We build step voltage regulators for power utilities. We need a swing-out control panel for the regulator's outdoor cabinet, which watches the line voltage and runs the tap changer's motor.

1. Volume 2,000 a year. Works cost below 280 dollars, and all tooling together below 20,000 dollars.
2. It hangs on the cabinet's two upright 3.2 mm pins, whose shoulders are 273 mm apart, and must lift off them.
3. Its free edge shuts on a plain rail with nothing tapped in it. The rail starts 226 mm from the pin axis, with its front level with that axis, is 9 to 13 mm deep and ends 335 mm above the lower shoulder. The panel must swing clear of it.
4. Room, harness apart: 260 mm wide, 430 high, 90 behind the panel's front surface and 30 before it.
5. Mass below 5 kg. Open, it must bear a 90 N hand on its free edge.
6. Shut by hand without tools or loose parts, it must not rattle and must hold a 50 N pull at the free edge.
7. Supply 120 V, 60 Hz, working from 100 to 140 V. The motor draws up to 5 A; its circuit is rated 6 A. Own consumption below 7 W.
8. A lineman must be able to raise and lower the taps with the electronics dead. An outside supply must never feed back into the regulator.
9. Test points take standard double 4 mm plugs at 19.05 mm. A laptop connects by a 9-pin serial lead.
10. Fuses are changed from the front without tools. Linemen carry 6.3 x 32 mm cartridges.
11. Field circuits withstand 1,500 V to earth and to the electronics.
12. The cabinet is ventilated and damp, but keeps rain out.
13. The harness meets our 24-way connector of 3.96 mm pitch and a three-way latching one of 6.35 mm.

We have a sheet metal and machine shop and assemble electronics. Suppliers nearby offer castings, mouldings, extrusions, pressings, springs, printing, plating, cable work and catalogue hardware.

The designer's answer:

**What the cabinet and the lineman load**

1. The hinges are sized for the open panel at the full 5 kg. Its 49 N acts about 120 mm from the pins and the 90 N hand 231 mm from them, so each hinge takes (49 x 120 + 90 x 231) / 273 = 98 N sideways. I use 100 N. The upper hinge is pulled off the panel, the lower one pressed on.

2. The latch takes the 50 N pull, which puts about 51 N on whatever grips the rail.

3. The motor path is fused at its rated 6 A: above the motor's 5 A and below the 7 A rating of the cabinet connector's contacts.

**Two boards deep, because they do not fit side by side**

4. The hand controls, display and processor want a board right behind the face, 172.5 x 356 mm over all. Relays, terminals and transformer need another of 188 x 326 mm. Side by side they are 360.5 mm wide, against 260. End to end they are 682 mm high, against 430. So they stack, 45 mm apart between top faces.

5. The transformer sets that 45 mm. Its bobbin stands 35.6 mm above the power board and leaves 7.8 mm under the panel board.

6. Six columns of standoff and pillar carry the power board from the faceplate. They pass outside the panel board, which has nine screws of its own.

**A face that is also the frame**

7. The faceplate is 1.5 mm DC01 steel, 228 x 388 mm. Aluminium of equal stiffness would be about 2.2 mm thick and save roughly 0.5 kg. The mass limit does not need that, and the cost aim favours steel.

8. Standoffs and studs are self-clinching and flush in front, so the printed polycarbonate overlay covers them. Lamp lenses and display pane are as thick as the steel and lie in its openings, stuck to the overlay.

9. Only the top and the hinge side are flanged. The latch side stays flat because it lies on the rail.

**Hanging and swinging past the rail**

10. Each hinge leaf is 1.2 mm stainless 304, curled to a 3.4 mm bore for the 3.2 mm pin. At the screw line the stress is 100 N x 11.5 mm / 6.96 mm3 = 165 MPa, against a yield of about 210. A 1.0 mm leaf would reach 238 MPa.

11. The cover's back corner sweeps a radius of 221 mm about the pins, the open pawl 223.5 mm and the nut on the latch screw's bush 224.7 mm. The rail begins at 226 mm.

**A latch for a rail of uncertain depth**

12. A quarter-turn cam has one grip. Set for a 13 mm rail, it leaves 4 mm of play on a 9 mm one. I use a captive M4 thumbscrew with a threaded pawl. Spring drag carries the pawl through its first quarter turn, until its tail meets a standoff; further turns draw it up. It grips from 13.3 down to 8.3 mm behind the face and laps the rail by 4.4 mm.

13. The price is about six and a half turns on the thinnest rail.

**Covering live parts without a large tool**

14. The power board carries 120 V and faces anyone who opens the panel. A moulded housing of this size would take most of the tooling money. A box with closed ends needs corner joints and stops the air. I choose a folded steel channel, 194 mm wide and 378 long, open at top and bottom, nutted to six studs. Bare ends would let a hand reach 120 V, so a guard of 1.5 mm polycarbonate stands before each, held to the cover's back by two button-head screws, whose heads stand no further back than the cover's own. Its slots are 5 mm wide: they pass air and stop a finger. The back's lower edge is straight, as notches there would let a hand in behind the guard. The slot for the terminal plugs is 129 mm long and leaves at most 6.5 mm beside them; one of 152 mm would leave up to 20 mm, enough for a finger. The cooling has to be tested with the guards on.

15. Five rubber mounts prop the power board off the cover's back. Rigid spacers would bend the board by any error in the folded depth.

**Power, hand control and test points**

16. The supply transformer has an EI 54 core with an 18 x 18 mm tongue and 1,300 primary turns. At 140 V the flux density is 140 / (4.44 x 60 x 1,300 x 324e-6 x 0.95) = 1.31 T. An EI 48 core with a 16 x 16 mm tongue and the same turns would run at 1.66 T, near saturation.

17. The raise/lower toggle is wired past the processor and springs back to off. The supply toggle is two-pole on-off-on, so the outside supply's live post and the regulator's own supply line are never joined.

18. Toggles, reset button, key switches, posts, fuse holders, display and terminal blocks are bought. Soldered brackets take the hand's force on the toggles and reset button.

**How each family is made at 2,000 a year**

- Faceplate, cover, hinge leaves and pawl: laser cut, the first three then bent or curled. No dedicated press tools but a small curling die for the leaves; one inside radius of 1.5 mm for faceplate and cover.
- End guards: milled in stacks from polycarbonate sheet, then bent warm.
- Thumbscrew and ferrule: turned from bar and nickel plated.
- Key caps and bobbin: injection moulded in small tools, with 0.5 degree draft.
- Overlay, lenses, pane and gasket: die cut, with rounded corners.
- Core: stamped laminations in a standard size.
- Boards: four layers, varnished against damp, with contacts and bonding pads masked.

**Order of assembly**

1. Press standoffs, studs and hinge nuts into the faceplate. Lay the overlay, lenses, pane and gasket.
2. Fit hinges, ferrule, fuse holders, thumbscrew, spring, pawl and posts. Tighten the posts' long brass nuts with a double plug in each pair.
3. Build the panel board with keys and display, guide it into the face and screw it down.
4. Clamp the harness, bolt on the earth lug and add the pillars.
5. Build the transformer onto the power board, then fit the board.
6. Press the end guards' nuts into the cover. Fit edge guards, end guards and cover, then terminal plugs and fuses.

**Check against the brief**

1. Cost: neither works cost nor tooling is summed yet against the 280 and 20,000 dollars; both must be before release. Laser-cut sheet, bought controls and only small moulds serve it.
2. Pins: met, with 0.2 mm play in the bore. The panel lifts off.
3. Rail: met. It swings clear by 1.3 mm at the latch bush's nut and by 2.5 mm at the pawl, which must first be turned fully back.
4. Room: met. 233.8 mm wide over the barrels, 391 high with the lower end guard, 79.6 behind the front over the screw heads, and 26.5 before it with the post caps raised.
5. Mass: about 4 kg estimated, of which faceplate and cover are 2.6 kg; to be weighed. Hand load: met, with 165 MPa of bending in the leaf and below 180 with the load along the pin added.
6. Latch: met for closing by hand without loose parts, and for the pull. The thumbscrew's thread root sees 51 x 11.5 / 3.04 = 193 MPa, against a yield of about 400 in cold-drawn bar, and the pawl 98 MPa, against 235. A hard twist of the knob can load them more: about 0.1 N m draws the pawl up with some 120 N, which brings both to yield. Screw and pawl must be made stronger, or the knob's torque limited; then to be tested. Rattle: the pawl draws the free edge tight, but the pins keep their 0.2 mm play; to be tested.
7. Supply range and motor current: designed for, to be tested. Consumption: 5 W estimated, to be tested.
8. Hand control: met by the switching. No back-feed: met for a supply at its own posts. Missed if it is plugged into the voltmeter's posts by mistake, where only the 0.25 A sensing fuse limits it. Each lead of those posts needs a series resistor, sized so that what passes cannot excite the regulator; a low-impedance voltmeter will then read low.
9. Test points: 19.05 mm nominal. Play in the holes can shift a pair by 0.3 mm, hence the plug used as a gauge; to be tested. Serial socket: met.
10. Fuses: met for power and sensing. Missed for two others: the one in the outside supply's return is a 5 x 20 mm cartridge reached only with the lower end guard unscrewed, and the one behind the transformer is soldered in. Both must move to 6.3 x 32 mm holders in the face, above the other two; their leads and the board connections for these have to be worked out.
11. Insulation: board spacing is laid out for 1,500 V; to be tested.
12. Damp: the panel as a whole is not sealed, so the boards rely on their varnish; to be tested.
13. Connectors: met.

**To be done next**

1. Add the voltmeter resistors and moved fuses to the model that follows, which has neither yet.
2. Hold the release until both are in, the latch is changed, cost and tooling are worked out and every test named above is passed, with one for back-feed at the voltmeter's posts.

design.py (build123d, millimetres) builds the pieces and their assembly, and ends with product, the parts list, where each made piece names the folder of its shop programs. Its other words: bodies: what moves as one, the first standing still; joins: how the copies of a body hold; joints: a tree, each at 0 in the pose drawn; holds_by: the pair that keeps a setting, or hand, or load; stops: copies that meet at the end of a range; couples: gears, screws, belts and cables; springs: their two ends; order: each copy with the way it comes from, and how far; show: about six seconds of the product at work; comes_out: pulls right out; part_of: the larger machine; in_place: wound, tied or threaded where it sits; yearly: how many are made in a year; spec: the ratings, loads, sizes and flows of such a product; turn: leaves its place by turning; tools: tool points with their payload; harnesses: wires and cables with their ends, holds and runs, cut to length. Part 1 of 2:

FILE: design.py
"""Swing-out control panel of a step voltage regulator, lying on its back. x and y run from the faceplate's lower left corner."""
import math

from build123d import *


SHEET, BEND_R, PCB, FILM = 1.5, 1.5, 1.6, 0.25
BEND_OUT = BEND_R + SHEET
M3_CLEAR, M4_CLEAR, BOARD_HOLE = 3.4, 4.5, 3.5
PAN_HEADS = {3: (5.6, 2.4), 4: (8, 3.1)}  # ISO 7045: across, high
NUT_H, PLAIN4 = 3.2, (4.3, 9, 0.8)  # M4 nut and plain washer
LOCK3, LOCK4 = (3.1, 6.2, 0.8), (4.1, 7.6, 0.9)  # DIN 127 B: bore, across, thick; drawn flat and unsplit

# The stack, from the heads of the cover's screws upward
SPACER_L, PILLAR_L, STANDOFF_L = 8, 45, 20
PILLAR_STUD, PILLAR_SOCKET = 6, 9
COVER_Z = PAN_HEADS[3][1] + LOCK3[2]
POWER_Z = COVER_Z + SHEET + SPACER_L
POWER_TOP = POWER_Z + PCB
PANEL_TOP = POWER_TOP + PILLAR_L
PANEL_Z = PANEL_TOP - PCB
FACE_TOP = PANEL_TOP + STANDOFF_L
FACE_Z = FACE_TOP - SHEET
FRONT = FACE_TOP + FILM

# Faceplate
FACE_W, FACE_L, TOP_FLANGE, SIDE_FLANGE, SIDE_LIP = 228, 388, 12, 22, 6
FLANGE_SPANS = [(25, 172), (197, 337)]
RELIEF, FILM_MARGIN = 0.5, 0.5
STANDOFF_D, CLINCH_D, EARTH_STUD = 4.2, 5.4, (202, 149)

# What stands in the face
MENU_X, KEY_PITCH, ARROW_Y, ARROW_STEP = 118.5, 19, 230, 14
LOWER_ROW, UPPER_ROW, METER_ROW = 29.5, 67, 73
KEYS = [*[(MENU_X + KEY_PITCH * (i - 1.5), 272) for i in range(4)],
        *[(MENU_X + ARROW_STEP * i, ARROW_Y + ARROW_STEP * j) for i, j in ((0, 1), (-1, 0), (1, 0), (0, -1))], (188, 295)]
LAMPS = [(55, 350), (55, 335), *[(91 + 25 * i, 346) for i in range(5)], (46.5, 301), (188, 309.5),
         *[(x, 258) for x in (39, 78, 161, 200)], (FACE_W / 2, METER_ROW)]
TOGGLES = {"mode": (76, UPPER_ROW, 90), "supply": (158, LOWER_ROW, 0), "raise lower": (76, LOWER_ROW, 90)}  # x, y, way of the throw
RESET = (FACE_W / 2, LOWER_ROW)
FUSES = [(37, UPPER_ROW), (37, LOWER_ROW)]  # sensing, power
POST_X, POST_Y, POST_PITCH = 199, 20, 19.05  # each pair takes a double 4 mm banana plug
POSTS = [(POST_X - POST_PITCH, METER_ROW), (POST_X, POST_Y + POST_PITCH), (POST_X, METER_ROW), (POST_X, POST_Y)]  # red, yellow, white, white
DISPLAY, SERIAL, THUMB = (MENU_X, 302), (184.5, 170), (12, 207)
LAMP_WINDOW, DISPLAY_WINDOW, SERIAL_WINDOW = (10, 9, 1.5), (87, 22, 1), (19, 11, 1)  # wide, high, corner
PANE_LAP, PANE_PLAY = 1.5, 0.2  # panes lie in the steel, stuck behind the overlay
KEY_HOLE, SWITCH_HOLE = 7.5, 7
THUMB_HOLE, THUMB_FILM_HOLE = 7.2, 12.5  # the ferrule bears on the steel
FUSE_HOLE, POST_HOLE, SPIGOT_PLAY = (14.3, 13.3), (12, 10.5), 0.3  # across, and over the flats that stop the turning

# Hinges: lift-off barrels for the cabinet's 1/8 inch pins
HINGE_YS, HINGE_SCREW_PITCH, HINGE_SCREW_DROP = (44.5, 317.5), 19, 13
LEAF_T, LEAF_L, LEAF_H, BARREL_L, BARREL_BORE, BARREL_RISE, CURL = 1.2, 38, 14, 19, 3.4, 11.5, 295
HINGE_Z = FACE_TOP - HINGE_SCREW_DROP
HINGE_SCREW_YS = [y + s * HINGE_SCREW_PITCH / 2 for y in HINGE_YS for s in (-1, 1)]

# Pawl latch. The cabinet's rail lies behind the face's left 5 mm, outside the cover's swing. The thumbscrew's first quarter turn
# carries the pawl behind the rail, by the spring's drag; further turns draw it tight on a rail 9 to 13 deep
KNOB_D, KNOB_H, KNOB_CHAMFER, FERRULE_AF, FERRULE_H = 8, 10, 0.6, 10, 4
FERRULE_M, FERRULE_PITCH, FERRULE_L, FERRULE_BORE, FERRULE_CHAMFER = 7, 0.75, 5.5, 4.1, 0.5  # its plain shank centres it in the sheet
FERRULE_LOCK, FERRULE_NUT_H = (7.2, 11, 0.5), 2
THUMB_M, THUMB_PITCH, THUMB_L, THUMB_THREAD, TIP_CHAMFER = 4, 0.7, 24, 12, 0.5
PAWL_W, PAWL_T, PAWL_REACH, PAWL_TAIL, PAWL_R, PAWL_TRAVEL, PAWL_TURN = 8, 3, 11.5, 8, 1.5, 5, 90
PAWL_STOP = (THUMB[0] + (PAWL_W + STANDOFF_D) / 2, THUMB[1] - (PAWL_W + STANDOFF_D) / 2)  # a standoff: it meets the arm when open, the tail when shut
SPRING_D, SPRING_WIRE, SPRING_L, SPRING_FREE = 5.4, 0.4, 8.5, 11
CLIP_GROOVE, CLIP_GROOVE_W, CLIP_PLAY = 3.2, 0.65, 0.15  # DIN 6799 3.2
KNOB_Z = FACE_TOP + FERRULE_H
PAWL_TOP = FACE_TOP - FERRULE_L - CLIP_PLAY - CLIP_GROOVE_W - SPRING_L
CLIP_ZS = [PAWL_TOP + SPRING_L, PAWL_TOP - PAWL_T - CLIP_GROOVE_W]  # one keeps the screw in and seats the spring, one keeps the pawl on

# Cover
COVER_X, COVER_W, COVER_L = 119, 194, 378
WALL_X, COVER_H = COVER_X + COVER_W / 2, FACE_Z - COVER_Z
RIM_W, STUD_OUT, STUD_SLOT, STUD_YS = 7.5, 4.8, (9.4, 3.6), (12, 184.5, 360)  # its rims are nutted to the faceplate, at the gaps of the side flange
RIM_STUDS = [(COVER_X + s * (COVER_W / 2 + STUD_OUT), y) for y in STUD_YS for s in (-1, 1)]
FERRULE_GAP = (26, 20, 3)
SLOT_Y, SLOT_Z, SLOT_L, SLOT_H = 100, 22, 129, 22  # its ends lie too near the plugs for a finger
# Vented guards before the cover's open ends, each screwed to the back by a leg
END_W, END_H, END_LEG, END_STEP, END_R = COVER_W - 1, COVER_H - 1, 14, 6, 2
VENT, VENT_Z, VENT_PITCH, VENT_COUNT = (26, 5), 38, (10, 33), (18, 2)
END_SCREW_PITCH, END_SCREW_IN = 140, 8
GUARD_NUT, GUARD_HEAD, GUARD_SCREW_L = (3, 4.2, 6.3, 1.5), (5.7, 1.65), 5  # M3 clinch nut: thread, shank, across, high; button head: across, high
END_SCREWS = [(COVER_X + s * END_SCREW_PITCH / 2, y) for y in (END_SCREW_IN, COVER_L - END_SCREW_IN) for s in (-1, 1)]
GUARD_WALL, GUARD_LEG, GUARD_GRIP, GUARD_GAP = 0.8, 3, 0.1, 1

# Boards and what carries them
BOARD_Y, POWER_W, PANEL_X0, PANEL_X1 = 3, 188, 47, 204.5
POWER_Y1, PANEL_Y1, PANEL_EAR, PANEL_BAY = 329, 359, (32, 248, 310), (190, 124, 159)  # ear and bay: x, from y, to y
PILLARS = [(COVER_X + s * 89, y) for y in (8, 172, 324) for s in (-1, 1)]
# Rubber mounts on the cover's back prop the terminals, the transformer and the field header, and give by what the cover's depth strays
MOUNTS = [*[(COVER_X + s * out, y) for out, y in ((88, 33), (43, 289)) for s in (-1, 1)], (114, 20)]
MOUNT_D, MOUNT_THREAD = 8, 3.2
CABLE_Y, CABLE_D, CABLE_NOTCH = 88, 12, 15
CLAMP_X, CLAMP_D, CLAMP_W, CLAMP_T, CLAMP_REACH, CLAMP_RISE = 199, 10.5, 10, 1.2, 11, 3  # squeezes the sleeved bundle by a tenth
CABLE_Z = PANEL_Z - CLAMP_RISE - CLAMP_T - CLAMP_D / 2  # in its shrink sleeve the bundle passes 3 below the side flange
CLAMP_SCREW = (CLAMP_X, CABLE_Y + CLAMP_REACH)
PANEL_SCREWS = [(54, 8), (140, 42), (54, 140), (200, 185), (MENU_X, ARROW_Y), (66, 274), (172, 274), (70, 353), (178.5, 353)]
STANDOFFS = [*PILLARS, *PANEL_SCREWS, CLAMP_SCREW, PAWL_STOP]
LCD_BOARD, LCD_HOLES, LCD_BEZEL, LCD_VIEW, LCD_H = (116, 37), (108, 29), (97, 27), (83, 18.5), 7.6  # 20 x 2 module
LCD_RISE, GASKET_W, GASKET_T = 8, 3, 2  # foam, squeezed by a third, fills the 1.3 between bezel and pane
LAMP_SPACER, LAMP_H = 9.5, 8.6  # the lamps stand just behind their lenses, and stop a finger's push
LCD_Z = PANEL_TOP + LCD_RISE
LCD_SPACERS = [(DISPLAY[0] + i * LCD_HOLES[0] / 2, DISPLAY[1] + j * LCD_HOLES[1] / 2) for i in (-1, 1) for j in (-1, 1)]
TERMINAL_PITCH, TERMINAL_X, TERMINALS = 5.08, COVER_X + POWER_W / 2, {10: 68, 7: 115, 4: 147}  # poles: y
HEADER_DEPTH, HEADER_H, HEADER_WELL, PLUG_DEPTH, PLUG_GRIP = 12, 8.6, 8, 11, 0.03
MOUTH_W, MOUTH_H, MOUTH_DEPTH = 3.2, 4, 6
JUMPER_YS = [TERMINALS[10] - n * TERMINAL_PITCH for n in (4, 2)]  # across the first two inputs

# Keys, switches, posts, fuses
KEY_D, KEY_H, KEY_EDGE, DRAFT = 6.8, 18.5, 1, 0.5
KEY_FOOT_D, KEY_FOOT_H, KEY_CORE_D, KEY_WALL = 8.6, 13.5, 3.6, 1.6  # the foot's shoulder traps the cap behind the faceplate
KEY_SOCKET, KEY_RIB, KEY_GRIP = 4.1, 0.8, 0.08  # four crush ribs take up the moulding's scatter
TACT_W, TACT_H, TACT_D, TACT_RIM, TACT_HEAD, TACT_HEAD_H, KEY_TRAVEL = 12, 3.5, 6.8, 4.3, 3.8, 3, 0.3
SWITCH_CASE, BUSH_D, BUSH_TOP, BALL_D, PIVOT_H, THROW = (19, 15, 12), 6, 19, 4.3, 17, 12.5
BRACKET_PITCH, BRACKET_T = 24, 0.5  # a soldered bracket takes the hand's force and earths bush and lever
SWITCH_PIN_HOLE, CONTACT_PITCH, POLE_PITCH = 1.7, 6, 8
SWITCH_PINS = [*[(i * CONTACT_PITCH, j * POLE_PITCH / 2) for j in (-1, 1) for i in (-1, 0, 1)], (-BRACKET_PITCH / 2, 0), (BRACKET_PITCH / 2, 0)]
SERIAL_NOSE, SERIAL_INSERT_H, SERIAL_LOCKS, SERIAL_LOCK_HOLE = 6, 7, 25, 3.2  # DE-9: the nose stands out by a plug's whole depth
LEVER_L, BUTTON_D, BUTTON_H, RESET_TRAVEL = 14, 5, 5, 1
COLLAR_D, COLLAR_H, POST_CAP_D, POST_CAP_H, POST_GRIP_H, POST_MOUTH = 16.5, 6.5, 14, 17, 10, 7.2
POST_M, POST_LIP, POST_LIFT, POST_STUD_L, POST_BUSH_H, POST_BOARD_HOLE = 6, 21, 3, 29, 3.5, 4.8
POST_SHOULDER, POST_SOCKET = 0.5, 20  # the socket takes the whole pin of a 4 mm banana plug
POST_SPACER_L = FACE_Z - POST_BUSH_H - PANEL_TOP  # a long brass nut fixes the post and seats the board, level with the standoffs
HOLDER_D, HOLDER_H, FUSE_CAP_H, FUSE_FLUTES = 18, 7.5, 11, 10
HOLDER_M, HOLDER_THREAD, HOLDER_L, HOLDER_NUT_H, FUSE_CAP_M, FUSE_CAP_THREAD = 14, 10, 24, 3, 11, 5
FUSE_D, FUSE_L, FUSE_SEAT = 6.35, 31.8, -20  # 6 x 32 cartridge
RETURN_FUSE, RETURN_FUSE_PEG = (176, 16), 2.7  # 5 x 20 holder behind the panel board, reached with the lower end guard off
FUSE_TAG_XS, FUSE_TAG_L = (0, 5.5), 7  # end and side contact

# Supply transformer, EI 54, 120 V to 18 V, 8 VA: 1.3 T at 140 V. The reservoir holds 14 V, hot at 100 V, to 31 V at 140 V
LINE_VOLTS, MOTOR_AMPS, PRIMARY_TURNS, SECONDARY_TURNS = 120, 6, 1300, 210
TRANSFORMER, CORE, STACK, LAMINATION, CORE_RISE = (112, 289), 54, 18, 0.5, 9
TONGUE, LIMB, WINDOW_L = CORE / 3, CORE / 6, CORE / 2
PACK = 3 * LAMINATION  # interleaved three by three, so that each butt is bridged and each screw holds E and I
PACKS = round(STACK / PACK)
CORE_HOLES = [(i * (WINDOW_L + LIMB) / 2, j * (CORE - LIMB) / 2) for i in (-1, 1) for j in (-1, 1)]
CORE_SPACERS = [(TRANSFORMER[0] + x, TRANSFORMER[1] + y) for x, y in CORE_HOLES]
COIL_RISE = CORE_RISE + STACK / 2
BOBBIN_L, BOBBIN_BORE, BOBBIN_TUBE, CHEEK, CHEEK_T, RAIL_W, RAIL_H, RAIL_L = 26.6, 18.8, 20.8, 35.2, 1.2, 6, 3, 26
COIL_BUILD, COIL_L, TAIL_Z, TAIL_D = 4.4, (BOBBIN_L - 3 * CHEEK_T) / 2, -13.2, 0.5  # 3.2 from the core, and 6.4 over the cheek from the other winding
WRAP_T, SOLDER_GAP = 0.2, 0.02  # the wrap is three turns of polyester tape
PIN_X, PIN_Y, PIN_D, PIN_HOLE, PIN_PAD_HOLE, PIN_L, PIN_TOP = 15.5, 10, 1, 1.1, 1.2, 8.5, -12.6
PINS = [(i * PIN_X, j * PIN_Y) for i in (1, -1) for j in (-1, 1)]

# Field harness
PLUG_PITCH, FIELD_WAYS, FIELD_PLUG, FIELD_PLUG_SIZE = 3.96, 24, (478, 341), (96, 20, 13)
EARTH_PITCH, EARTH_PLUG, EARTH_PLUG_SIZE = 6.35, (619, 317), (21, 28, 10)
TIES = [(480, 216, 5), (455, 262, 25)]  # x, y, heading from +y
TIE_T = 1
TIE_Z = CABLE_D / 2 + TIE_T
RIBBON_X, RIBBON_YS = 74, (126, 212)  # on the power board, on the panel board
FIELD_PINS = {1: "RETURN", 2: "RETURN", 3: "LOAD_CT1", 4: "LOAD_CT2", 5: "CIRC_CT1", 6: "CIRC_CT2", 8: "COUNTER", 9: "MOTOR", 10: "NLAMP",
              12: "RAISE", 14: "LOWER", 16: "DRAG", 18: "LINE"}  # MOTOR, switched and fused, feeds the tap changer's counter and neutral switches
LINK_PINS = {1: "RETURN", 3: "SENSE", 5: "AUTO", 7: "MOTOR", 8: "NLAMP", 10: "RAISE", 12: "LOWER", 14: "DRAG", 16: "LINE"}  # pin for pin

UP, DOWN = (Align.CENTER, Align.CENTER, Align.MIN), (Align.CENTER, Align.CENTER, Align.MAX)
FLIP, OUTWARD, INWARD = (180, 0, 0), (0, 90, 0), (0, -90, 0)


def span(x0, y0, x1, y1):
    """A rectangle between two corners."""
    return Face(Wire.make_polygon([(x0, y0), (x1, y0), (x1, y1), (x0, y1)]))


def grown(window, by):
    return window[0] + 2 * by, window[1] + 2 * by, window[2] + by


def flatted(d, flats):
    with BuildSketch(mode=Mode.PRIVATE) as shape:
        Circle(d / 2)
        Rectangle(flats, d, mode=Mode.INTERSECT)
    return shape.sketch


def face_openings(lap):
    """The openings that steel and overlay share; windows are larger by lap all round."""
    fuse_hole, post_hole = flatted(*FUSE_HOLE), flatted(*POST_HOLE)
    with BuildSketch() as openings:
        with Locations(LAMPS):
            RectangleRounded(*grown(LAMP_WINDOW, lap))
        with Locations(DISPLAY):
            RectangleRounded(*grown(DISPLAY_WINDOW, lap))
        with Locations(SERIAL):
            RectangleRounded(*SERIAL_WINDOW)
        with Locations(KEYS):
            Circle(KEY_HOLE / 2)
        with Locations(RESET, *[t[:2] for t in TOGGLES.values()]):
            Circle(SWITCH_HOLE / 2)
        with Locations(FUSES):
            add(fuse_hole)
        with Locations(POSTS):
            add(post_hole)
    return openings.sketch


def faceplate_holes():
    openings = face_openings(PANE_LAP + PANE_PLAY)
    with BuildSketch() as holes:
        add(openings)
        with Locations(THUMB):
            Circle(THUMB_HOLE / 2)
        with Locations(STANDOFFS):
            Circle(STANDOFF_D / 2)
        with Locations(EARTH_STUD):
            Circle(2)
        with Locations(RIM_STUDS):
            Circle(1.5)
        with Locations((FACE_W - BEND_OUT - RELIEF, FACE_L - BEND_OUT - RELIEF)):
            RectangleRounded(SIDE_FLANGE, SIDE_FLANGE, RELIEF / 2, align=Align.MIN)
    return holes.sketch


def flange_section(edge, depth):
    """A bend and its flange, turned down from the face so that its outside lies at edge."""
    with BuildSketch() as section:
        with Locations((edge - BEND_OUT, -BEND_R)):
            Circle(BEND_OUT)
            Circle(BEND_R, mode=Mode.SUBTRACT)
            Rectangle(BEND_OUT, BEND_OUT, align=Align.MIN, mode=Mode.INTERSECT)
        add(span(edge - SHEET, SHEET - depth, edge, -BEND_R))
    return section.sketch


def make_faceplate():
    holes, lip, top = faceplate_holes(), flange_section(FACE_W, SIDE_LIP), flange_section(FACE_L, TOP_FLANGE)
    with BuildPart() as plate:
        Box(FACE_W - BEND_OUT, FACE_L - BEND_OUT, SHEET, align=Align.MIN)
        extrude(Plane.YZ * top, FACE_W - BEND_OUT, dir=(1, 0, 0))
        extrude(Plane.XZ * lip, FACE_L - BEND_OUT, dir=(0, 1, 0))
        with BuildSketch(Plane.YZ.offset(FACE_W - SHEET)):
            add([span(y0, SHEET - SIDE_FLANGE, y1, SHEET - SIDE_LIP) for y0, y1 in FLANGE_SPANS])
            with Locations([(y, SHEET - HINGE_SCREW_DROP) for y in HINGE_SCREW_YS]):
                Circle(CLINCH_D / 2, mode=Mode.SUBTRACT)
        extrude(amount=SHEET)
        extrude(holes, TOP_FLANGE, both=True, mode=Mode.SUBTRACT)
    return plate.part


def make_overlay():
    openings = face_openings(0)
    with BuildPart() as overlay:
        with BuildSketch() as film:
            add(span(FILM_MARGIN, FILM_MARGIN, FACE_W - BEND_OUT, FACE_L - BEND_OUT))
            fillet(film.vertices(), 2)
            add(openings, mode=Mode.SUBTRACT)
            with Locations(THUMB):
                Circle(THUMB_FILM_HOLE / 2, mode=Mode.SUBTRACT)
        extrude(amount=FILM)
    return overlay.part


def make_pane(window):
    with BuildPart() as pane:
        with BuildSketch():
            RectangleRounded(*grown(window, PANE_LAP))
        extrude(amount=SHEET)
    return pane.part


def floor_cuts():
    with BuildSketch() as cuts:
        with Locations(MOUNTS):
            Circle(M3_CLEAR / 2)
        with Locations(END_SCREWS):
            Circle(GUARD_NUT[1] / 2)
    return cuts.sketch


def wall_cuts():
    """Cable notch and terminal slot of the cover's hinge side, in y and z."""
    with BuildSketch() as cuts:
        SlotCenterPoint((CABLE_Y, FACE_Z), (CABLE_Y, CABLE_Z), CABLE_NOTCH)
        with Locations((SLOT_Y, SLOT_Z)):
            SlotOverall(SLOT_L, SLOT_H)
    return cuts.faces().sort_by(Axis.X)


def make_cover():
    floor, wall, half = floor_cuts(), wall_cuts(), COVER_W / 2
    outer, inner = [(half, 0), (half - SHEET, COVER_H)], [(half, COVER_H - SHEET), (half - SHEET, SHEET)]
    with BuildPart() as cover:
        with BuildSketch(Plane.XZ.shift_origin((COVER_X, 0, COVER_Z))) as section:
            Polygon((0, 0), outer[0], inner[0], (half + RIM_W, COVER_H - SHEET), (half + RIM_W, COVER_H), outer[1], inner[1], (0, SHEET), align=None)
            for corners, radius in ((outer, BEND_OUT), (inner, BEND_R)):
                fillet([section.vertices().sort_by_distance(corner)[0] for corner in corners], radius)
            mirror(about=Plane.YZ)
        extrude(amount=COVER_L, dir=(0, 1, 0))
        extrude(floor, COVER_Z + SHEET, mode=Mode.SUBTRACT)
        with BuildSketch(Plane.YZ.offset(WALL_X)):
            add(wall)
        with BuildSketch(Plane.YZ.offset(WALL_X - COVER_W)), Locations((THUMB[1], FACE_Z)):
            RectangleRounded(*FERRULE_GAP)
        extrude(amount=RIM_W, both=True, mode=Mode.SUBTRACT)
        with BuildSketch(Plane.XY.offset(FACE_Z)), Locations([(COVER_X, y) for y in STUD_YS]), GridLocations(COVER_W + 2 * RIM_W, 0, 2, 1):
            SlotOverall(*STUD_SLOT)
        extrude(amount=-SHEET, mode=Mode.SUBTRACT)
    return cover.part


def make_guard(void, stretch):
    """U-section edging on the sheet round a void, as far as it lies within stretch."""
    band = (offset(void, GUARD_LEG) - offset(void, -GUARD_WALL)) & stretch
    groove = offset(void, GUARD_LEG + 1) - void
    with BuildPart() as guard:
        extrude(band, SHEET / 2 + GUARD_WALL, both=True)
        extrude(groove, SHEET / 2 - GUARD_GRIP, both=True, mode=Mode.SUBTRACT)
        with Locations((SLOT_Y, SLOT_Z - SLOT_H / 2)):  # between the two ends of the terminal slot's strip
            Box(GUARD_GAP, 4 * GUARD_LEG, 4 * SHEET, mode=Mode.SUBTRACT)
    return guard.part


def make_end_guard():
    """A vented plate before an end of the cover, bent to a leg that lies under the cover's back."""
    with BuildPart() as guard:
        with BuildSketch(Plane.YZ.offset(-END_W / 2)) as section:
            Polygon((-BEND_OUT, -SHEET), (END_LEG, -SHEET), (END_LEG, 0), (-BEND_R, 0), (-BEND_R, END_H), (-BEND_OUT, END_H), align=None)
            for corner, radius in (((-BEND_OUT, -SHEET), BEND_OUT), ((-BEND_R, 0), BEND_R)):
                fillet([section.vertices().sort_by_distance(corner)[0]], radius)
        extrude(amount=END_W)
        fillet(guard.edges().filter_by(Axis.Y).sort_by(Axis.Z)[-2:], END_R)
        with BuildSketch(Plane.XZ), GridLocations(END_W, 0, 2, 1):  # the leg is narrower, clear of the cover's bends
            RectangleRounded(2 * END_STEP, 2 * END_STEP, END_R)
        extrude(amount=2 * END_LEG, both=True, mode=Mode.SUBTRACT)
        with BuildSketch(Plane.XZ), Locations((0, VENT_Z)), GridLocations(*VENT_PITCH, *VENT_COUNT):
            SlotOverall(*VENT, rotation=90)
        extrude(amount=2 * BEND_OUT, both=True, mode=Mode.SUBTRACT)
        with Locations((0, END_SCREW_IN)), GridLocations(END_SCREW_PITCH, 0, 2, 1):
            Hole(M3_CLEAR / 2)
    return guard.part


def make_wall_guard(opening):
    return make_guard(wall_cuts()[opening], span(0, 0, COVER_L, FACE_Z - BEND_OUT))


def leaf_outline(tab):
    with BuildSketch() as leaf:
        Rectangle(LEAF_L, LEAF_H)
        add(span(-BARREL_L / 2, 0, BARREL_L / 2, tab))
        with GridLocations(HINGE_SCREW_PITCH, 0, 2, 1):
            Circle(M4_CLEAR / 2, mode=Mode.SUBTRACT)
    return leaf.sketch


def make_hinge_leaf():
    outline = leaf_outline(BARREL_RISE)
    with BuildPart() as leaf:
        extrude(Plane.YZ * outline, LEAF_T)
        revolve(leaf.faces().sort_by(Axis.Z)[-1], Axis((LEAF_T + BARREL_BORE / 2, 0, BARREL_RISE), (0, 1, 0)), CURL)
    return leaf.part


def make_thumbscrew():
    with BuildPart() as screw:
        Cylinder(KNOB_D / 2, KNOB_H, align=UP)
        chamfer(screw.edges().sort_by(Axis.Z)[-1], KNOB_CHAMFER)
        Cylinder(THUMB_M / 2, THUMB_L, align=DOWN)
        chamfer(screw.edges().sort_by(Axis.Z)[0], TIP_CHAMFER)
        with BuildSketch(*[Plane.XY.offset(z - KNOB_Z) for z in CLIP_ZS]):
            Circle(THUMB_M)
            Circle(CLIP_GROOVE / 2, mode=Mode.SUBTRACT)
        extrude(amount=CLIP_GROOVE_W, mode=Mode.SUBTRACT)
    return screw.part


def make_ferrule():
    with BuildPart() as ferrule:
        with BuildSketch():
            RegularPolygon(FERRULE_AF / 2, 6, major_radius=False)
        extrude(amount=FERRULE_H)
        Cylinder(FERRULE_M / 2, FERRULE_L, align=DOWN)
        chamfer(ferrule.edges().sort_by(Axis.Z)[0], FERRULE_CHAMFER)
        Hole(FERRULE_BORE / 2)
    return ferrule.part


def pawl_outline():
    with BuildSketch() as pawl:
        add(span(-PAWL_W / 2, -PAWL_REACH, PAWL_W / 2, PAWL_TAIL))
        fillet(pawl.vertices(), PAWL_R)
    return pawl.sketch


def make_pawl():
    outline = pawl_outline()
    with BuildPart() as pawl:
        extrude(outline, PAWL_T)
        Hole(THUMB_M / 2)
    return pawl.part


def make_display_gasket():
    with BuildPart() as gasket:
        with BuildSketch():
            RectangleRounded(*grown(DISPLAY_WINDOW, GASKET_W))
            RectangleRounded(*DISPLAY_WINDOW, mode=Mode.SUBTRACT)
        extrude(amount=GASKET_T)
    return gasket.part


def make_key_cap():
    with BuildPart() as cap:
        for d, h in ((KEY_FOOT_D, KEY_FOOT_H), (KEY_D, KEY_H)):
            with BuildSketch():
                Circle(d / 2)
            extrude(amount=h, taper=DRAFT)
        fillet(cap.edges().sort_by(Axis.Z)[-1], KEY_EDGE)
        with BuildSketch():
            Circle(KEY_CORE_D / 2)
        extrude(amount=KEY_H - KEY_WALL, taper=DRAFT, mode=Mode.SUBTRACT)
        with BuildSketch():  # grips the 3.8 square head of a 12 mm tactile switch
            RectangleRounded(KEY_SOCKET, KEY_SOCKET, 0.3)
            with PolarLocations((TACT_HEAD - KEY_GRIP + KEY_RIB) / 2, 4):
                Rectangle(KEY_RIB, KEY_RIB, mode=Mode.SUBTRACT)
        extrude(amount=TACT_HEAD_H, mode=Mode.SUBTRACT)
    return cap.part


def make_panel_board():
    with BuildPart() as board:
        with BuildSketch() as outline:
            add(span(PANEL_X0, BOARD_Y, PANEL_X1, PANEL_Y1))
            add(span(*PANEL_EAR[:2], PANEL_X0, PANEL_EAR[2]))
            add(span(*PANEL_BAY[:2], PANEL_X1, PANEL_BAY[2]), mode=Mode.SUBTRACT)  # way to the earth stud
            fillet(outline.vertices(), 1)
            with Locations(*PANEL_SCREWS, CLAMP_SCREW, *LCD_SPACERS):
                Circle(BOARD_HOLE / 2, mode=Mode.SUBTRACT)
            with Locations(SERIAL), GridLocations(SERIAL_LOCKS, 0, 2, 1):
                Circle(SERIAL_LOCK_HOLE / 2, mode=Mode.SUBTRACT)
            with Locations(POSTS):
                Circle(POST_BOARD_HOLE / 2, mode=Mode.SUBTRACT)
            with Locations(RETURN_FUSE):
                Circle(RETURN_FUSE_PEG / 2, mode=Mode.SUBTRACT)
            with Locations([Location((x, y, 0), way) for x, y, way in [*TOGGLES.values(), (*RESET, 90)]]), Locations(SWITCH_PINS):
                Circle(SWITCH_PIN_HOLE / 2, mode=Mode.SUBTRACT)
        extrude(amount=PCB)
    return board.part


def make_power_board():
    with BuildPart() as board:
        with BuildSketch():
            add(span(COVER_X - POWER_W / 2, BOARD_Y, COVER_X + POWER_W / 2, POWER_Y1))
            with Locations(*PILLARS, *MOUNTS, *CORE_SPACERS):
                Circle(BOARD_HOLE / 2, mode=Mode.SUBTRACT)
            with Locations(TRANSFORMER), Locations(PINS):
                Circle(PIN_PAD_HOLE / 2, mode=Mode.SUBTRACT)
        extrude(amount=PCB)
    return board.part


def make_core(x0, x1):
    """A pack of E or I laminations: what lies between x0 and x1."""
    with BuildPart() as core:
        with BuildSketch():
            add(span(x0, -CORE / 2, x1, CORE / 2))
            with GridLocations(0, TONGUE + LIMB, 1, 2):
                Rectangle(WINDOW_L, LIMB, mode=Mode.SUBTRACT)
            with Locations(CORE_HOLES):
                Circle(M3_CLEAR / 2, mode=Mode.SUBTRACT)
        extrude(amount=PACK)
    return core.part


def make_core_e():
    return make_core(-WINDOW_L / 2 - LIMB, WINDOW_L / 2)


def make_core_i():
    return make_core(WINDOW_L / 2, WINDOW_L / 2 + LIMB)


def bobbin_bore():
    with BuildPart() as bore:
        with BuildSketch(Plane.YZ.offset(-BOBBIN_L / 2)):
            Rectangle(BOBBIN_BORE, BOBBIN_BORE)
        extrude(amount=BOBBIN_L, taper=DRAFT)
    return bore.part


def make_bobbin(drilled=True):
    bore = bobbin_bore()
    with BuildPart() as bobbin:
        with BuildSketch(Plane.XZ), GridLocations(COIL_L + CHEEK_T, 0, 3, 1):
            Rectangle(CHEEK_T, CHEEK)
        extrude(amount=CHEEK / 2, both=True, taper=DRAFT)
        with BuildSketch(Plane.XZ):
            Rectangle(BOBBIN_L - CHEEK_T, BOBBIN_TUBE)
        extrude(amount=BOBBIN_TUBE / 2, both=True, taper=DRAFT)
        with BuildSketch(Plane.XZ), Locations((0, RAIL_H / 2 - COIL_RISE)), GridLocations(2 * PIN_X, 0, 2, 1):
            Rectangle(RAIL_W, RAIL_H)
        extrude(amount=RAIL_L / 2, both=True, taper=DRAFT)
        for side in (1, -1):  # slots for the windings' tails
            with BuildSketch(Plane((0, side * CHEEK / 2, TAIL_Z), (1, 0, 0), (0, -side, 0))), GridLocations(BOBBIN_L - CHEEK_T, 0, 2, 1):
                Rectangle(2 * CHEEK_T, 1.6)
            extrude(amount=CHEEK / 2 - PIN_Y + 1, taper=DRAFT, mode=Mode.SUBTRACT)
        add(bore, mode=Mode.SUBTRACT)
        if drilled:
            with Locations(PINS):
                Hole(PIN_HOLE / 2)
    return bobbin.part


def make_winding():
    """The room that a winding fills, with its two tails wrapped round their pins."""
    with BuildPart() as winding:
        with BuildSketch(Plane.YZ.offset(CHEEK_T / 2)):
            RectangleRounded(*grown((BOBBIN_TUBE, BOBBIN_TUBE, 0), COIL_BUILD))
            Rectangle(BOBBIN_TUBE, BOBBIN_TUBE, mode=Mode.SUBTRACT)
        extrude(amount=COIL_L)
        with BuildSketch(Plane.YZ.offset(COIL_L)), Locations((-PIN_Y, TAIL_Z), (PIN_Y, TAIL_Z)):
            Circle(TAIL_D / 2)
        extrude(amount=PIN_X - COIL_L)
        with Locations([(x, y, TAIL_Z) for x, y in PINS[:2]]):
            Cylinder(PIN_D / 2 + TAIL_D, 2 * TAIL_D)
            Cylinder(PIN_D / 2 + SOLDER_GAP, 2 * TAIL_D, mode=Mode.SUBTRACT)
    return winding.part


def make_coil_wrap():
    with BuildPart() as wrap:
        with BuildSketch(Plane.YZ.offset(CHEEK_T / 2)):
            RectangleRounded(*grown((BOBBIN_TUBE, BOBBIN_TUBE, 0), COIL_BUILD + WRAP_T))
            RectangleRounded(*grown((BOBBIN_TUBE, BOBBIN_TUBE, 0), COIL_BUILD), mode=Mode.SUBTRACT)
        extrude(amount=COIL_L)
    return wrap.part


def make_pawl_spring():
    return make_ring(SPRING_D - 2 * SPRING_WIRE, SPRING_D, SPRING_L)


def make_rod(d, length):
    with BuildPart() as rod:
        Cylinder(d / 2, length, align=UP)
    return rod.part


# Bought parts

def make_ring(bore, d, h):
    with BuildPart() as ring:
        Cylinder(d / 2, h, align=UP)
        Hole(bore / 2)
    return ring.part


def make_nut(m, flats, h):
    with BuildPart() as nut:
        with BuildSketch():
            RegularPolygon(flats / 2, 6, major_radius=False, rotation=30)
            Circle(m / 2, mode=Mode.SUBTRACT)
        extrude(amount=h)
    return nut.part


def make_screw(m, length):
    d, h = PAN_HEADS[m]
    with BuildPart() as screw:
        Cylinder(d / 2, h, align=UP)
        fillet(screw.edges().sort_by(Axis.Z)[-1], 0.55 * h)
        with Locations(Location((0, 0, h)), Location((0, 0, h), 90)):
            Box(0.55 * d, 0.2 * m, h, mode=Mode.SUBTRACT)
        Cylinder(m / 2, length, align=DOWN)
    return screw.part


def make_guard_screw():
    d, h = GUARD_HEAD
    with BuildPart() as screw:
        Cylinder(d / 2, h, align=UP)
        fillet(screw.edges().sort_by(Axis.Z)[-1], 0.55 * h)
        with BuildSketch(Plane.XY.offset(h)):
            RegularPolygon(1, 6, major_radius=False)
        extrude(amount=-1, mode=Mode.SUBTRACT)
        Cylinder(1.5, GUARD_SCREW_L, align=DOWN)
    return screw.part


def make_clinch_nut(m, shank, d, h):
    with BuildPart() as nut:
        Cylinder(d / 2, h, align=UP)
        Cylinder(shank / 2, 0.9, align=DOWN)
        Hole(m / 2)
    return nut.part


def make_e_clip():
    with BuildPart() as clip:
        with BuildSketch():
            Circle(3.5)
            Circle(CLIP_GROOVE / 2, mode=Mode.SUBTRACT)
            add(span(0, -1.35, 4, 1.35), mode=Mode.SUBTRACT)
        extrude(amount=0.6)
    return clip.part


def make_pillar():
    with BuildPart() as pillar:
        with BuildSketch():
            RegularPolygon(5.5 / 2, 6, major_radius=False, rotation=30)
        extrude(amount=PILLAR_L)
        Cylinder(1.5, PILLAR_L + PILLAR_STUD, align=UP)
        Cylinder(1.5, PILLAR_SOCKET, align=UP, mode=Mode.SUBTRACT)
    return pillar.part


def make_board_mount():
    with BuildPart() as mount:
        Cylinder(MOUNT_D / 2, SPACER_L, align=UP)
        with Locations((0, 0, 0), (0, 0, SPACER_L)):
            Hole(1.5, MOUNT_THREAD)
    return mount.part


def make_key_switch():
    with BuildPart() as body:
        Box(TACT_W, TACT_W, TACT_H, align=UP)
        with Locations((0, 0, TACT_H)):
            Hole(TACT_D / 2 + 0.1, 1 + KEY_TRAVEL)
    return body.part


def make_key_plunger():
    with BuildPart() as plunger:
        with Locations((0, 0, TACT_RIM)):
            Cylinder(TACT_D / 2, TACT_RIM - TACT_H + 1, align=DOWN)
            Box(TACT_HEAD, TACT_HEAD, TACT_HEAD_H, align=UP)
    return plunger.part


def make_switch_body():
    """Case, bracket and plain bush of the toggles and of the push button."""
    with BuildPart() as body:
        Box(BRACKET_PITCH + BRACKET_T, SWITCH_CASE[1], SWITCH_CASE[2] + BRACKET_T, align=UP)
        Box(BRACKET_PITCH - BRACKET_T, *SWITCH_CASE[1:], align=UP, mode=Mode.SUBTRACT)
        Box(*SWITCH_CASE, align=UP)
        Cylinder(BUSH_D / 2, BUSH_TOP, align=UP)
        with Locations((0, 0, BUSH_TOP)):
            Hole(BALL_D / 2 + 0.05, BALL_D)
    return body.part


def make_toggle_lever():
    with BuildPart() as lever:
        Cone(1.1, 2.4, LEVER_L, align=UP)
        Box(2.2, 5, LEVER_L, align=UP, mode=Mode.INTERSECT)
        Sphere(BALL_D / 2)
    return lever.part


def make_reset_button():
    with BuildPart() as button:
        Cylinder(BUTTON_D / 2, BUTTON_H, align=UP)
        fillet(button.edges().sort_by(Axis.Z)[-1], 0.6)
        Cylinder(BALL_D / 2, BALL_D, align=DOWN)
    return button.part


def make_lamp():
    with BuildPart() as lamp:
        Cylinder(2.5, LAMP_SPACER + LAMP_H, align=UP)
        fillet(lamp.edges().sort_by(Axis.Z)[-1], 2.4)
        Cylinder(2.9, LAMP_SPACER + 1, align=UP)
    return lamp.part


def make_display():
    with BuildPart() as module:
        Box(*LCD_BOARD, PCB, align=UP)
        Box(*LCD_BEZEL, PCB + LCD_H, align=UP)
        with Locations((0, 0, PCB)):
            Box(*LCD_VIEW, LCD_H, align=UP, mode=Mode.SUBTRACT)
        with GridLocations(*LCD_HOLES, 2, 2):
            Hole(M3_CLEAR / 2)
        with Locations((-LCD_HOLES[0] / 2, 0)):
            Box(5, 20.3, LCD_RISE, align=DOWN)  # 2 x 8 header
    return module.part


def make_display_glass():
    with BuildPart() as glass:
        Box(*LCD_VIEW, LCD_H - 0.3, align=UP)
    return glass.part


def d_section(inset):
    """The D of a DE-9 socket: 16.3 x 7.9 over the shell, flanks at 10 degrees."""
    with BuildSketch() as section:
        Trapezoid(17.2 - 2.2 * inset, 7.9 - 2 * inset, 80, rotation=180)
        fillet(section.vertices(), 2.5 - inset)
    return section.sketch


def make_serial_socket():
    shell, inside = d_section(0), d_section(0.4)
    with BuildPart() as socket:
        Box(31, 12.5, FACE_Z - PANEL_TOP - 0.3, align=UP)
        extrude(shell, STANDOFF_L + SERIAL_NOSE - 1.5)
        extrude(Plane.XY.offset(STANDOFF_L + SERIAL_NOSE) * inside, -SERIAL_INSERT_H, mode=Mode.SUBTRACT)
    return socket.part


def make_serial_insert():
    section = d_section(0.4)
    with BuildPart() as insert:
        extrude(section, SERIAL_INSERT_H)
        for ways, y in ((5, 1.42), (4, -1.42)):
            with Locations((0, y, SERIAL_INSERT_H)), GridLocations(2.77, 0, ways, 1):
                Hole(0.6, 6)
    return insert.part


def make_post_collar():
    spigot = flatted(*[size - SPIGOT_PLAY for size in POST_HOLE])
    with BuildPart() as collar:
        Cone(COLLAR_D / 2, POST_CAP_D / 2, COLLAR_H, align=UP)
        extrude(spigot, -SHEET)
        with Locations((0, 0, COLLAR_H)):
            CounterBoreHole(2.05, POST_M / 2 + 0.05, COLLAR_H - POST_SHOULDER)
    return collar.part


def make_post_stud():
    with BuildPart() as stud:
        with Locations((0, 0, POST_SHOULDER)):
            Cylinder(2, POST_SHOULDER + POST_STUD_L, align=DOWN)
            Cylinder(POST_M / 2, POST_LIP - POST_SHOULDER, align=UP)
        with Locations((0, 0, POST_LIP)):
            Cylinder(POST_MOUTH / 2 - 0.1, 1, align=UP)  # the lip keeps the cap on
        with Locations(stud.faces().sort_by(Axis.Z)[-1]):
            Hole(2, POST_SOCKET)
        with Locations(Location((0, 0, COLLAR_H + 1.5), (90, 0, 0))):
            Hole(1)  # for a bare wire
    return stud.part


def make_post_cap():
    with BuildPart() as cap:
        Cylinder(POST_CAP_D / 2, POST_CAP_H, align=UP)
        chamfer(cap.edges().sort_by(Axis.Z)[-1], 1)
        chamfer(cap.edges().sort_by(Axis.Z)[0], 0.4)
        with BuildSketch(Plane.XY.offset(POST_CAP_H)):
            Circle(POST_CAP_D)
            RegularPolygon(POST_CAP_D / 2 - 0.7, 6, major_radius=False, mode=Mode.SUBTRACT)
        extrude(amount=-POST_GRIP_H, mode=Mode.SUBTRACT)
        with Locations((0, 0, POST_CAP_H)):
            CounterBoreHole(POST_M / 2, POST_MOUTH / 2, COLLAR_H + POST_CAP_H - POST_LIP + POST_LIFT)
    return cap.part


def make_fuse_holder():
    neck = flatted(*[size - SPIGOT_PLAY for size in FUSE_HOLE])
    with BuildPart() as holder:
        Cylinder(HOLDER_D / 2, HOLDER_H, align=UP)
        chamfer(holder.edges().sort_by(Axis.Z)[-1], 0.4)
        extrude(neck, -HOLDER_THREAD)
        Cylinder(HOLDER_M / 2 - 1, HOLDER_L, align=DOWN)
        with Locations([(x, 0, -HOLDER_L) for x in FUSE_TAG_XS]):
            Box(0.5, 2.8, FUSE_TAG_L, align=DOWN)
        with Locations((0, 0, HOLDER_H)):
            CounterBoreHole(FUSE_D / 2 + 0.1, FUSE_CAP_M / 2, FUSE_CAP_THREAD + 1, HOLDER_H - FUSE_SEAT)
    return holder.part


def make_fuse_cap():
    with BuildPart() as cap:
        Cone(HOLDER_D / 2, HOLDER_D / 2 - 0.7, FUSE_CAP_H, align=UP)
        fillet(cap.edges().sort_by(Axis.Z)[-1], 0.8)
        with Locations((0, 0, 2)), PolarLocations(HOLDER_D / 2, FUSE_FLUTES):
            Cylinder(1.5, FUSE_CAP_H, align=UP, mode=Mode.SUBTRACT)
        Cylinder(FUSE_CAP_M / 2, FUSE_CAP_THREAD, align=DOWN)
        with Locations((0, 0, FUSE_SEAT - HOLDER_H)):
            Cylinder(FUSE_D / 2 + 0.1, FUSE_L, align=UP, mode=Mode.SUBTRACT)
    return cap.part


def make_fuse():
    with BuildPart() as fuse:
        Cylinder(FUSE_D / 2 - 0.25, FUSE_L, align=UP)
        with Locations((0, 0, 0), (0, 0, FUSE_L - FUSE_D)):
            Cylinder(FUSE_D / 2, FUSE_D, align=UP)
    return fuse.part


def make_terminal_header(poles):
    with BuildPart() as header:
        Box(HEADER_DEPTH, poles * TERMINAL_PITCH + 2, HEADER_H, align=(Align.MAX, Align.CENTER, Align.MIN))
        with Locations((0, 0, HEADER_H / 2)):
            Box(2 * HEADER_WELL, poles * TERMINAL_PITCH, HEADER_H - 2, mode=Mode.SUBTRACT)
    return header.part


def make_terminal_plug(poles):
    with BuildPart() as plug:
        with BuildSketch(Plane.XZ):
            Polygon((0, 0), (PLUG_DEPTH, 0), (PLUG_DEPTH, 10.5), (8.5, 11.5), (8, 15), (1.5, 15), (0, 10), align=None)
            add(span(-HEADER_WELL, 1 - PLUG_GRIP, 0, HEADER_H - 1 + PLUG_GRIP))
        extrude(amount=poles * TERMINAL_PITCH / 2, both=True)
        with Locations((4.8, 0, 15)), GridLocations(0, TERMINAL_PITCH, 1, poles):
            Hole(1.9, 3)  # screw wells
        with Locations((PLUG_DEPTH, 0, HEADER_H / 2)), GridLocations(0, TERMINAL_PITCH, 1, poles):
            Box(2 * MOUTH_DEPTH, MOUTH_W, MOUTH_H, mode=Mode.SUBTRACT)  # wire mouths
    return plug.part


def make_jumper():
    with BuildPart() as jumper:
        with BuildSketch(Plane.YZ):
            RectangleRounded(TERMINAL_PITCH + MOUTH_W, MOUTH_H, 1)
        extrude(amount=2)
        with BuildSketch(Plane.YZ), GridLocations(TERMINAL_PITCH, 0, 2, 1):
            Rectangle(1, MOUTH_H + 2 * PLUG_GRIP)
        extrude(amount=-MOUTH_DEPTH)
    return jumper.part


def make_cable_clamp():
    r = CLAMP_D / 2
    with BuildPart() as clamp:
        with BuildSketch(Plane.YZ):
            Circle(r + CLAMP_T)
            add(span(0, r - CLAMP_T, CLAMP_REACH + CLAMP_W / 2, r + CLAMP_T))
            Circle(r, mode=Mode.SUBTRACT)
        extrude(amount=CLAMP_W / 2, both=True)
        with Locations((0, CLAMP_REACH)):
            Hole(M3_CLEAR / 2)
    return clamp.part


def make_cable_tie():
    with BuildPart() as tie:
        with BuildSketch(Plane.XZ):
            Circle(TIE_Z)
            Circle(CABLE_D / 2, mode=Mode.SUBTRACT)
        extrude(amount=1.25, both=True)
        with Locations((TIE_Z + 1.2, 0)):
            Box(3.6, 4.7, 5)
    return tie.part


def make_plug(size, ways, pitch, ear):
    """A crimp housing with a latch ear at each end; the wires enter at y = 0."""
    w, length, h = size
    with BuildPart() as plug:
        Box(w, length, h, align=(Align.CENTER, Align.MIN, Align.CENTER))
        fillet(plug.edges().filter_by(Axis.Y), 1)
        with Locations((0, length / 2)):
            Box(w + 2 * ear, length / 2, h / 2)
        with Locations((0, 0), (0, length)), GridLocations(pitch, 0, ways, 1):
            Box(0.75 * pitch, 0.7 * length, h / 2, mode=Mode.SUBTRACT)
    return plug.part


def at(places, z, turn=(0, 0, 0)):
    return [Location((x, y, z), turn) for x, y in places]


SEATS = {  # where the M3 screws and nuts bear, each on a lock washer
    "Panel": at(PANEL_SCREWS, PANEL_Z, FLIP),
    "Display": at(LCD_SPACERS, PANEL_Z, FLIP) + at(LCD_SPACERS, LCD_Z + PCB),
    "Pillar": at(PILLARS, POWER_Z, FLIP),
    "Core": at(CORE_SPACERS, POWER_TOP + CORE_RISE + STACK),
    "Spacer": at(CORE_SPACERS, POWER_Z, FLIP),
    "Mount": at(MOUNTS, POWER_TOP),
    "Cover": at(MOUNTS, COVER_Z, FLIP),
    "Rim": at(RIM_STUDS, FACE_Z - SHEET, FLIP),
    "Clamp": at([CLAMP_SCREW], PANEL_Z - CLAMP_RISE - 2 * CLAMP_T, FLIP)}

if __name__ == "__main__":
    lens, leaf, lamp = make_pane(LAMP_WINDOW), make_hinge_leaf(), make_lamp()
    standoff, clinch_nut, spacer = make_ring(3, STANDOFF_D, STANDOFF_L), make_clinch_nut(4, CLINCH_D, 7.9, 2), make_nut(3, 5.5, CORE_RISE)
    pillar, rim_stud, rim_nut = make_pillar(), make_rod(3, 8), make_nut(3, 5.5, 2.4)
    mount_screw, short_screw, board_screw, clamp_screw, core_screw = (make_screw(3, length) for length in (5, 6, 8, 12, 22))
    hinge_screw, mount, post_spacer = make_screw(4, 6), make_board_mount(), make_nut(4, 7, POST_SPACER_L)
    nut, washer, lock = make_nut(4, 7, NUT_H), make_ring(*LOCK4), make_ring(*LOCK3)
    heads = {name: [seat * Pos(0, 0, LOCK3[2]) for seat in seats] for name, seats in SEATS.items()}
    key_switch, key_plunger, key_cap = make_key_switch(), make_key_plunger(), make_key_cap()
    switch_body, lever = make_switch_body(), make_toggle_lever()
    collar, stud, post_cap, post_bush = make_post_collar(), make_post_stud(), make_post_cap(), make_ring(4.1, POST_CAP_D, POST_BUSH_H)
    holder, holder_nut, fuse_cap, fuse = make_fuse_holder(), make_nut(HOLDER_M, 17, HOLDER_NUT_H), make_fuse_cap(), make_fuse()
    pin, end_guard = make_rod(PIN_D, PIN_L), make_end_guard()
    guard_nut, guard_screw = make_clinch_nut(*GUARD_NUT), make_guard_screw()
    mode, supply, jog = [Location((x, y, PANEL_TOP), way) for x, y, way in TOGGLES.values()]
    coil = Location((*TRANSFORMER, POWER_TOP + COIL_RISE))
    core_e, core_i, packs = make_core_e(), make_core_i(), [coil * Location((0, 0, n * PACK - STACK / 2), 180 * n) for n in range(PACKS)]
    assembly = Compound(children=[
        Location((0, 0, FACE_Z)) * make_faceplate(),  # Faceplate-1
        Location((0, 0, FACE_TOP)) * make_overlay(),  # Overlay-1
        *[place * lens for place in at(LAMPS, FACE_Z)],  # Lamp lens
        Location((*DISPLAY, FACE_Z)) * make_pane(DISPLAY_WINDOW),  # Display pane-1
        *[place * standoff for place in at(STANDOFFS, FACE_TOP, FLIP)],  # Standoff
        *[Location((FACE_W - SHEET, y, HINGE_Z), INWARD) * clinch_nut for y in HINGE_SCREW_YS],  # Clinch nut
        Location((*EARTH_STUD, FACE_TOP), FLIP) * make_rod(4, 10),  # Earth stud-1
        Location((*EARTH_STUD, FACE_Z), FLIP) * washer,  # Earth washer-1
        Location((*EARTH_STUD, FACE_Z - LOCK4[2]), FLIP) * nut,  # Earth nut-1
        *[Location((FACE_W, y, HINGE_Z)) * leaf for y in HINGE_YS],  # Hinge leaf
        *[Location((FACE_W + LEAF_T, y, HINGE_Z), OUTWARD) * washer for y in HINGE_SCREW_YS],  # Hinge washer
        *[Location((FACE_W + LEAF_T + LOCK4[2], y, HINGE_Z), OUTWARD) * hinge_screw for y in HINGE_SCREW_YS],  # Hinge screw
        Location((*THUMB, FACE_TOP)) * make_ferrule(),  # Ferrule-1
        Location((*THUMB, FACE_Z), FLIP) * make_ring(*FERRULE_LOCK),  # Ferrule washer-1
        Location((*THUMB, FACE_Z - FERRULE_LOCK[2]), FLIP) * make_nut(FERRULE_M, FERRULE_AF, FERRULE_NUT_H),  # Ferrule nut-1
        Location((*THUMB, KNOB_Z)) * make_thumbscrew(),  # Thumbscrew-1
        *[Location((*THUMB, z)) * make_e_clip() for z in CLIP_ZS],  # E-clip
        Location((*THUMB, PAWL_TOP)) * make_pawl_spring(),  # Pawl spring-1
        Location((*THUMB, PAWL_TOP - PAWL_T)) * make_pawl(),  # Pawl-1
        *[place * holder for place in at(FUSES, FRONT)],  # Fuse holder
        *[place * holder_nut for place in at(FUSES, FACE_Z, FLIP)],  # Holder nut
        Location((*FUSES[0], FRONT + FUSE_SEAT)) * fuse,  # Sensing fuse-1
        Location((*FUSES[1], FRONT + FUSE_SEAT)) * fuse,  # Power fuse-1
        *[place * fuse_cap for place in at(FUSES, FRONT + HOLDER_H)],  # Fuse cap

        *[place * stud for place in at(POSTS, FRONT)],  # Post stud
        Location((*POSTS[0], FRONT)) * collar,  # Red collar-1
        Location((*POSTS[1], FRONT)) * collar,  # Yellow collar-1
        *[place * collar for place in at(POSTS[2:], FRONT)],  # White collar
        Location((*POSTS[0], FRONT + COLLAR_H)) * post_cap,  # Red cap-1
        Location((*POSTS[1], FRONT + COLLAR_H)) * post_cap,  # Yellow cap-1
        *[place * post_cap for place in at(POSTS[2:], FRONT + COLLAR_H)],  # White cap
        *[place * post_bush for place in at(POSTS, FACE_Z, FLIP)],  # Post bush
        *[place * post_spacer for place in at(POSTS, PANEL_TOP)],  # Post spacer
        *[place * make_ring(*PLAIN4) for place in at(POSTS, PANEL_Z, FLIP)],  # Pad washer
        *[place * washer for place in at(POSTS, PANEL_Z - PLAIN4[2], FLIP)],  # Post washer
        *[place * nut for place in at(POSTS, PANEL_Z - PLAIN4[2] - LOCK4[2], FLIP)],  # Post nut
        Location((0, 0, PANEL_Z)) * make_panel_board(),  # Panel board-1
        *[place * board_screw for place in heads["Panel"]],  # Panel screw
        *[place * key_switch for place in at(KEYS, PANEL_TOP)],  # Key switch
        *[place * key_plunger for place in at(KEYS, PANEL_TOP)],  # Key plunger
        *[place * key_cap for place in at(KEYS, PANEL_TOP + TACT_RIM)],  # Key cap
        *[place * lamp for place in at(LAMPS[:-1], PANEL_TOP)],  # Lamp
        Location((*LAMPS[-1], PANEL_TOP)) * lamp,  # Neutral lamp-1
        mode * switch_body,  # Mode switch-1
        mode * Pos(0, 0, PIVOT_H) * lever,  # Mode lever-1
        supply * switch_body,  # Toggle switch-1
        supply * Pos(0, 0, PIVOT_H) * lever,  # Toggle lever-1
        jog * switch_body,  # Jog switch-1
        jog * Pos(0, 0, PIVOT_H) * lever,  # Jog lever-1
        Location((*RESET, PANEL_TOP), 90) * switch_body,  # Reset switch-1
        Location((*RESET, PANEL_TOP + BUSH_TOP + RESET_TRAVEL)) * make_reset_button(),  # Reset button-1
        Location((*SERIAL, PANEL_TOP)) * make_serial_socket(),  # Serial socket-1
        Location((*SERIAL, FACE_TOP + SERIAL_NOSE - SERIAL_INSERT_H)) * make_serial_insert(),  # Serial insert-1
        *[place * make_nut(3, 5.5, LCD_RISE) for place in at(LCD_SPACERS, PANEL_TOP)],  # Display spacer
        Location((*DISPLAY, LCD_Z)) * make_display(),  # Display-1
        Location((*DISPLAY, LCD_Z + PCB)) * make_display_glass(),  # Display glass-1
        Location((*DISPLAY, FACE_Z - GASKET_T)) * make_display_gasket(),  # Display gasket-1
        *[place * short_screw for place in heads["Display"]],  # Display screw
        *[place * pillar for place in at(PILLARS, POWER_TOP)],  # Pillar
        Location((0, 0, POWER_Z)) * make_power_board(),  # Power board-1
        *[place * board_screw for place in heads["Pillar"]],  # Pillar screw
        coil * make_bobbin(),  # Bobbin-1
        *[coil * place * pin for place in at(PINS, PIN_TOP - PIN_L)],  # Bobbin pin
        coil * make_winding(),  # Primary winding-1
        coil * Rot(0, 0, 180) * make_winding(),  # Secondary winding-1
        *[coil * Rot(0, 0, way) * make_coil_wrap() for way in (0, 180)],  # Coil wrap
        *[place * core_e for place in packs],  # Core E
        *[place * core_i for place in packs],  # Core I
        *[place * spacer for place in at(CORE_SPACERS, POWER_TOP)],  # Core spacer
        *[place * core_screw for place in heads["Core"]],  # Core screw
        *[place * short_screw for place in heads["Spacer"]],  # Spacer screw
        Location((TERMINAL_X, TERMINALS[10], POWER_TOP)) * make_terminal_header(10),  # Input header-1
        Location((TERMINAL_X, TERMINALS[7], POWER_TOP)) * make_terminal_header(7),  # Alarm header-1
        Location((TERMINAL_X, TERMINALS[4], POWER_TOP)) * make_terminal_header(4),  # Link header-1
        Location((TERMINAL_X, TERMINALS[10], POWER_TOP)) * make_terminal_plug(10),  # Input plug-1
        Location((TERMINAL_X, TERMINALS[7], POWER_TOP)) * make_terminal_plug(7),  # Alarm plug-1
        Location((TERMINAL_X, TERMINALS[4], POWER_TOP)) * make_terminal_plug(4),  # Link plug-1
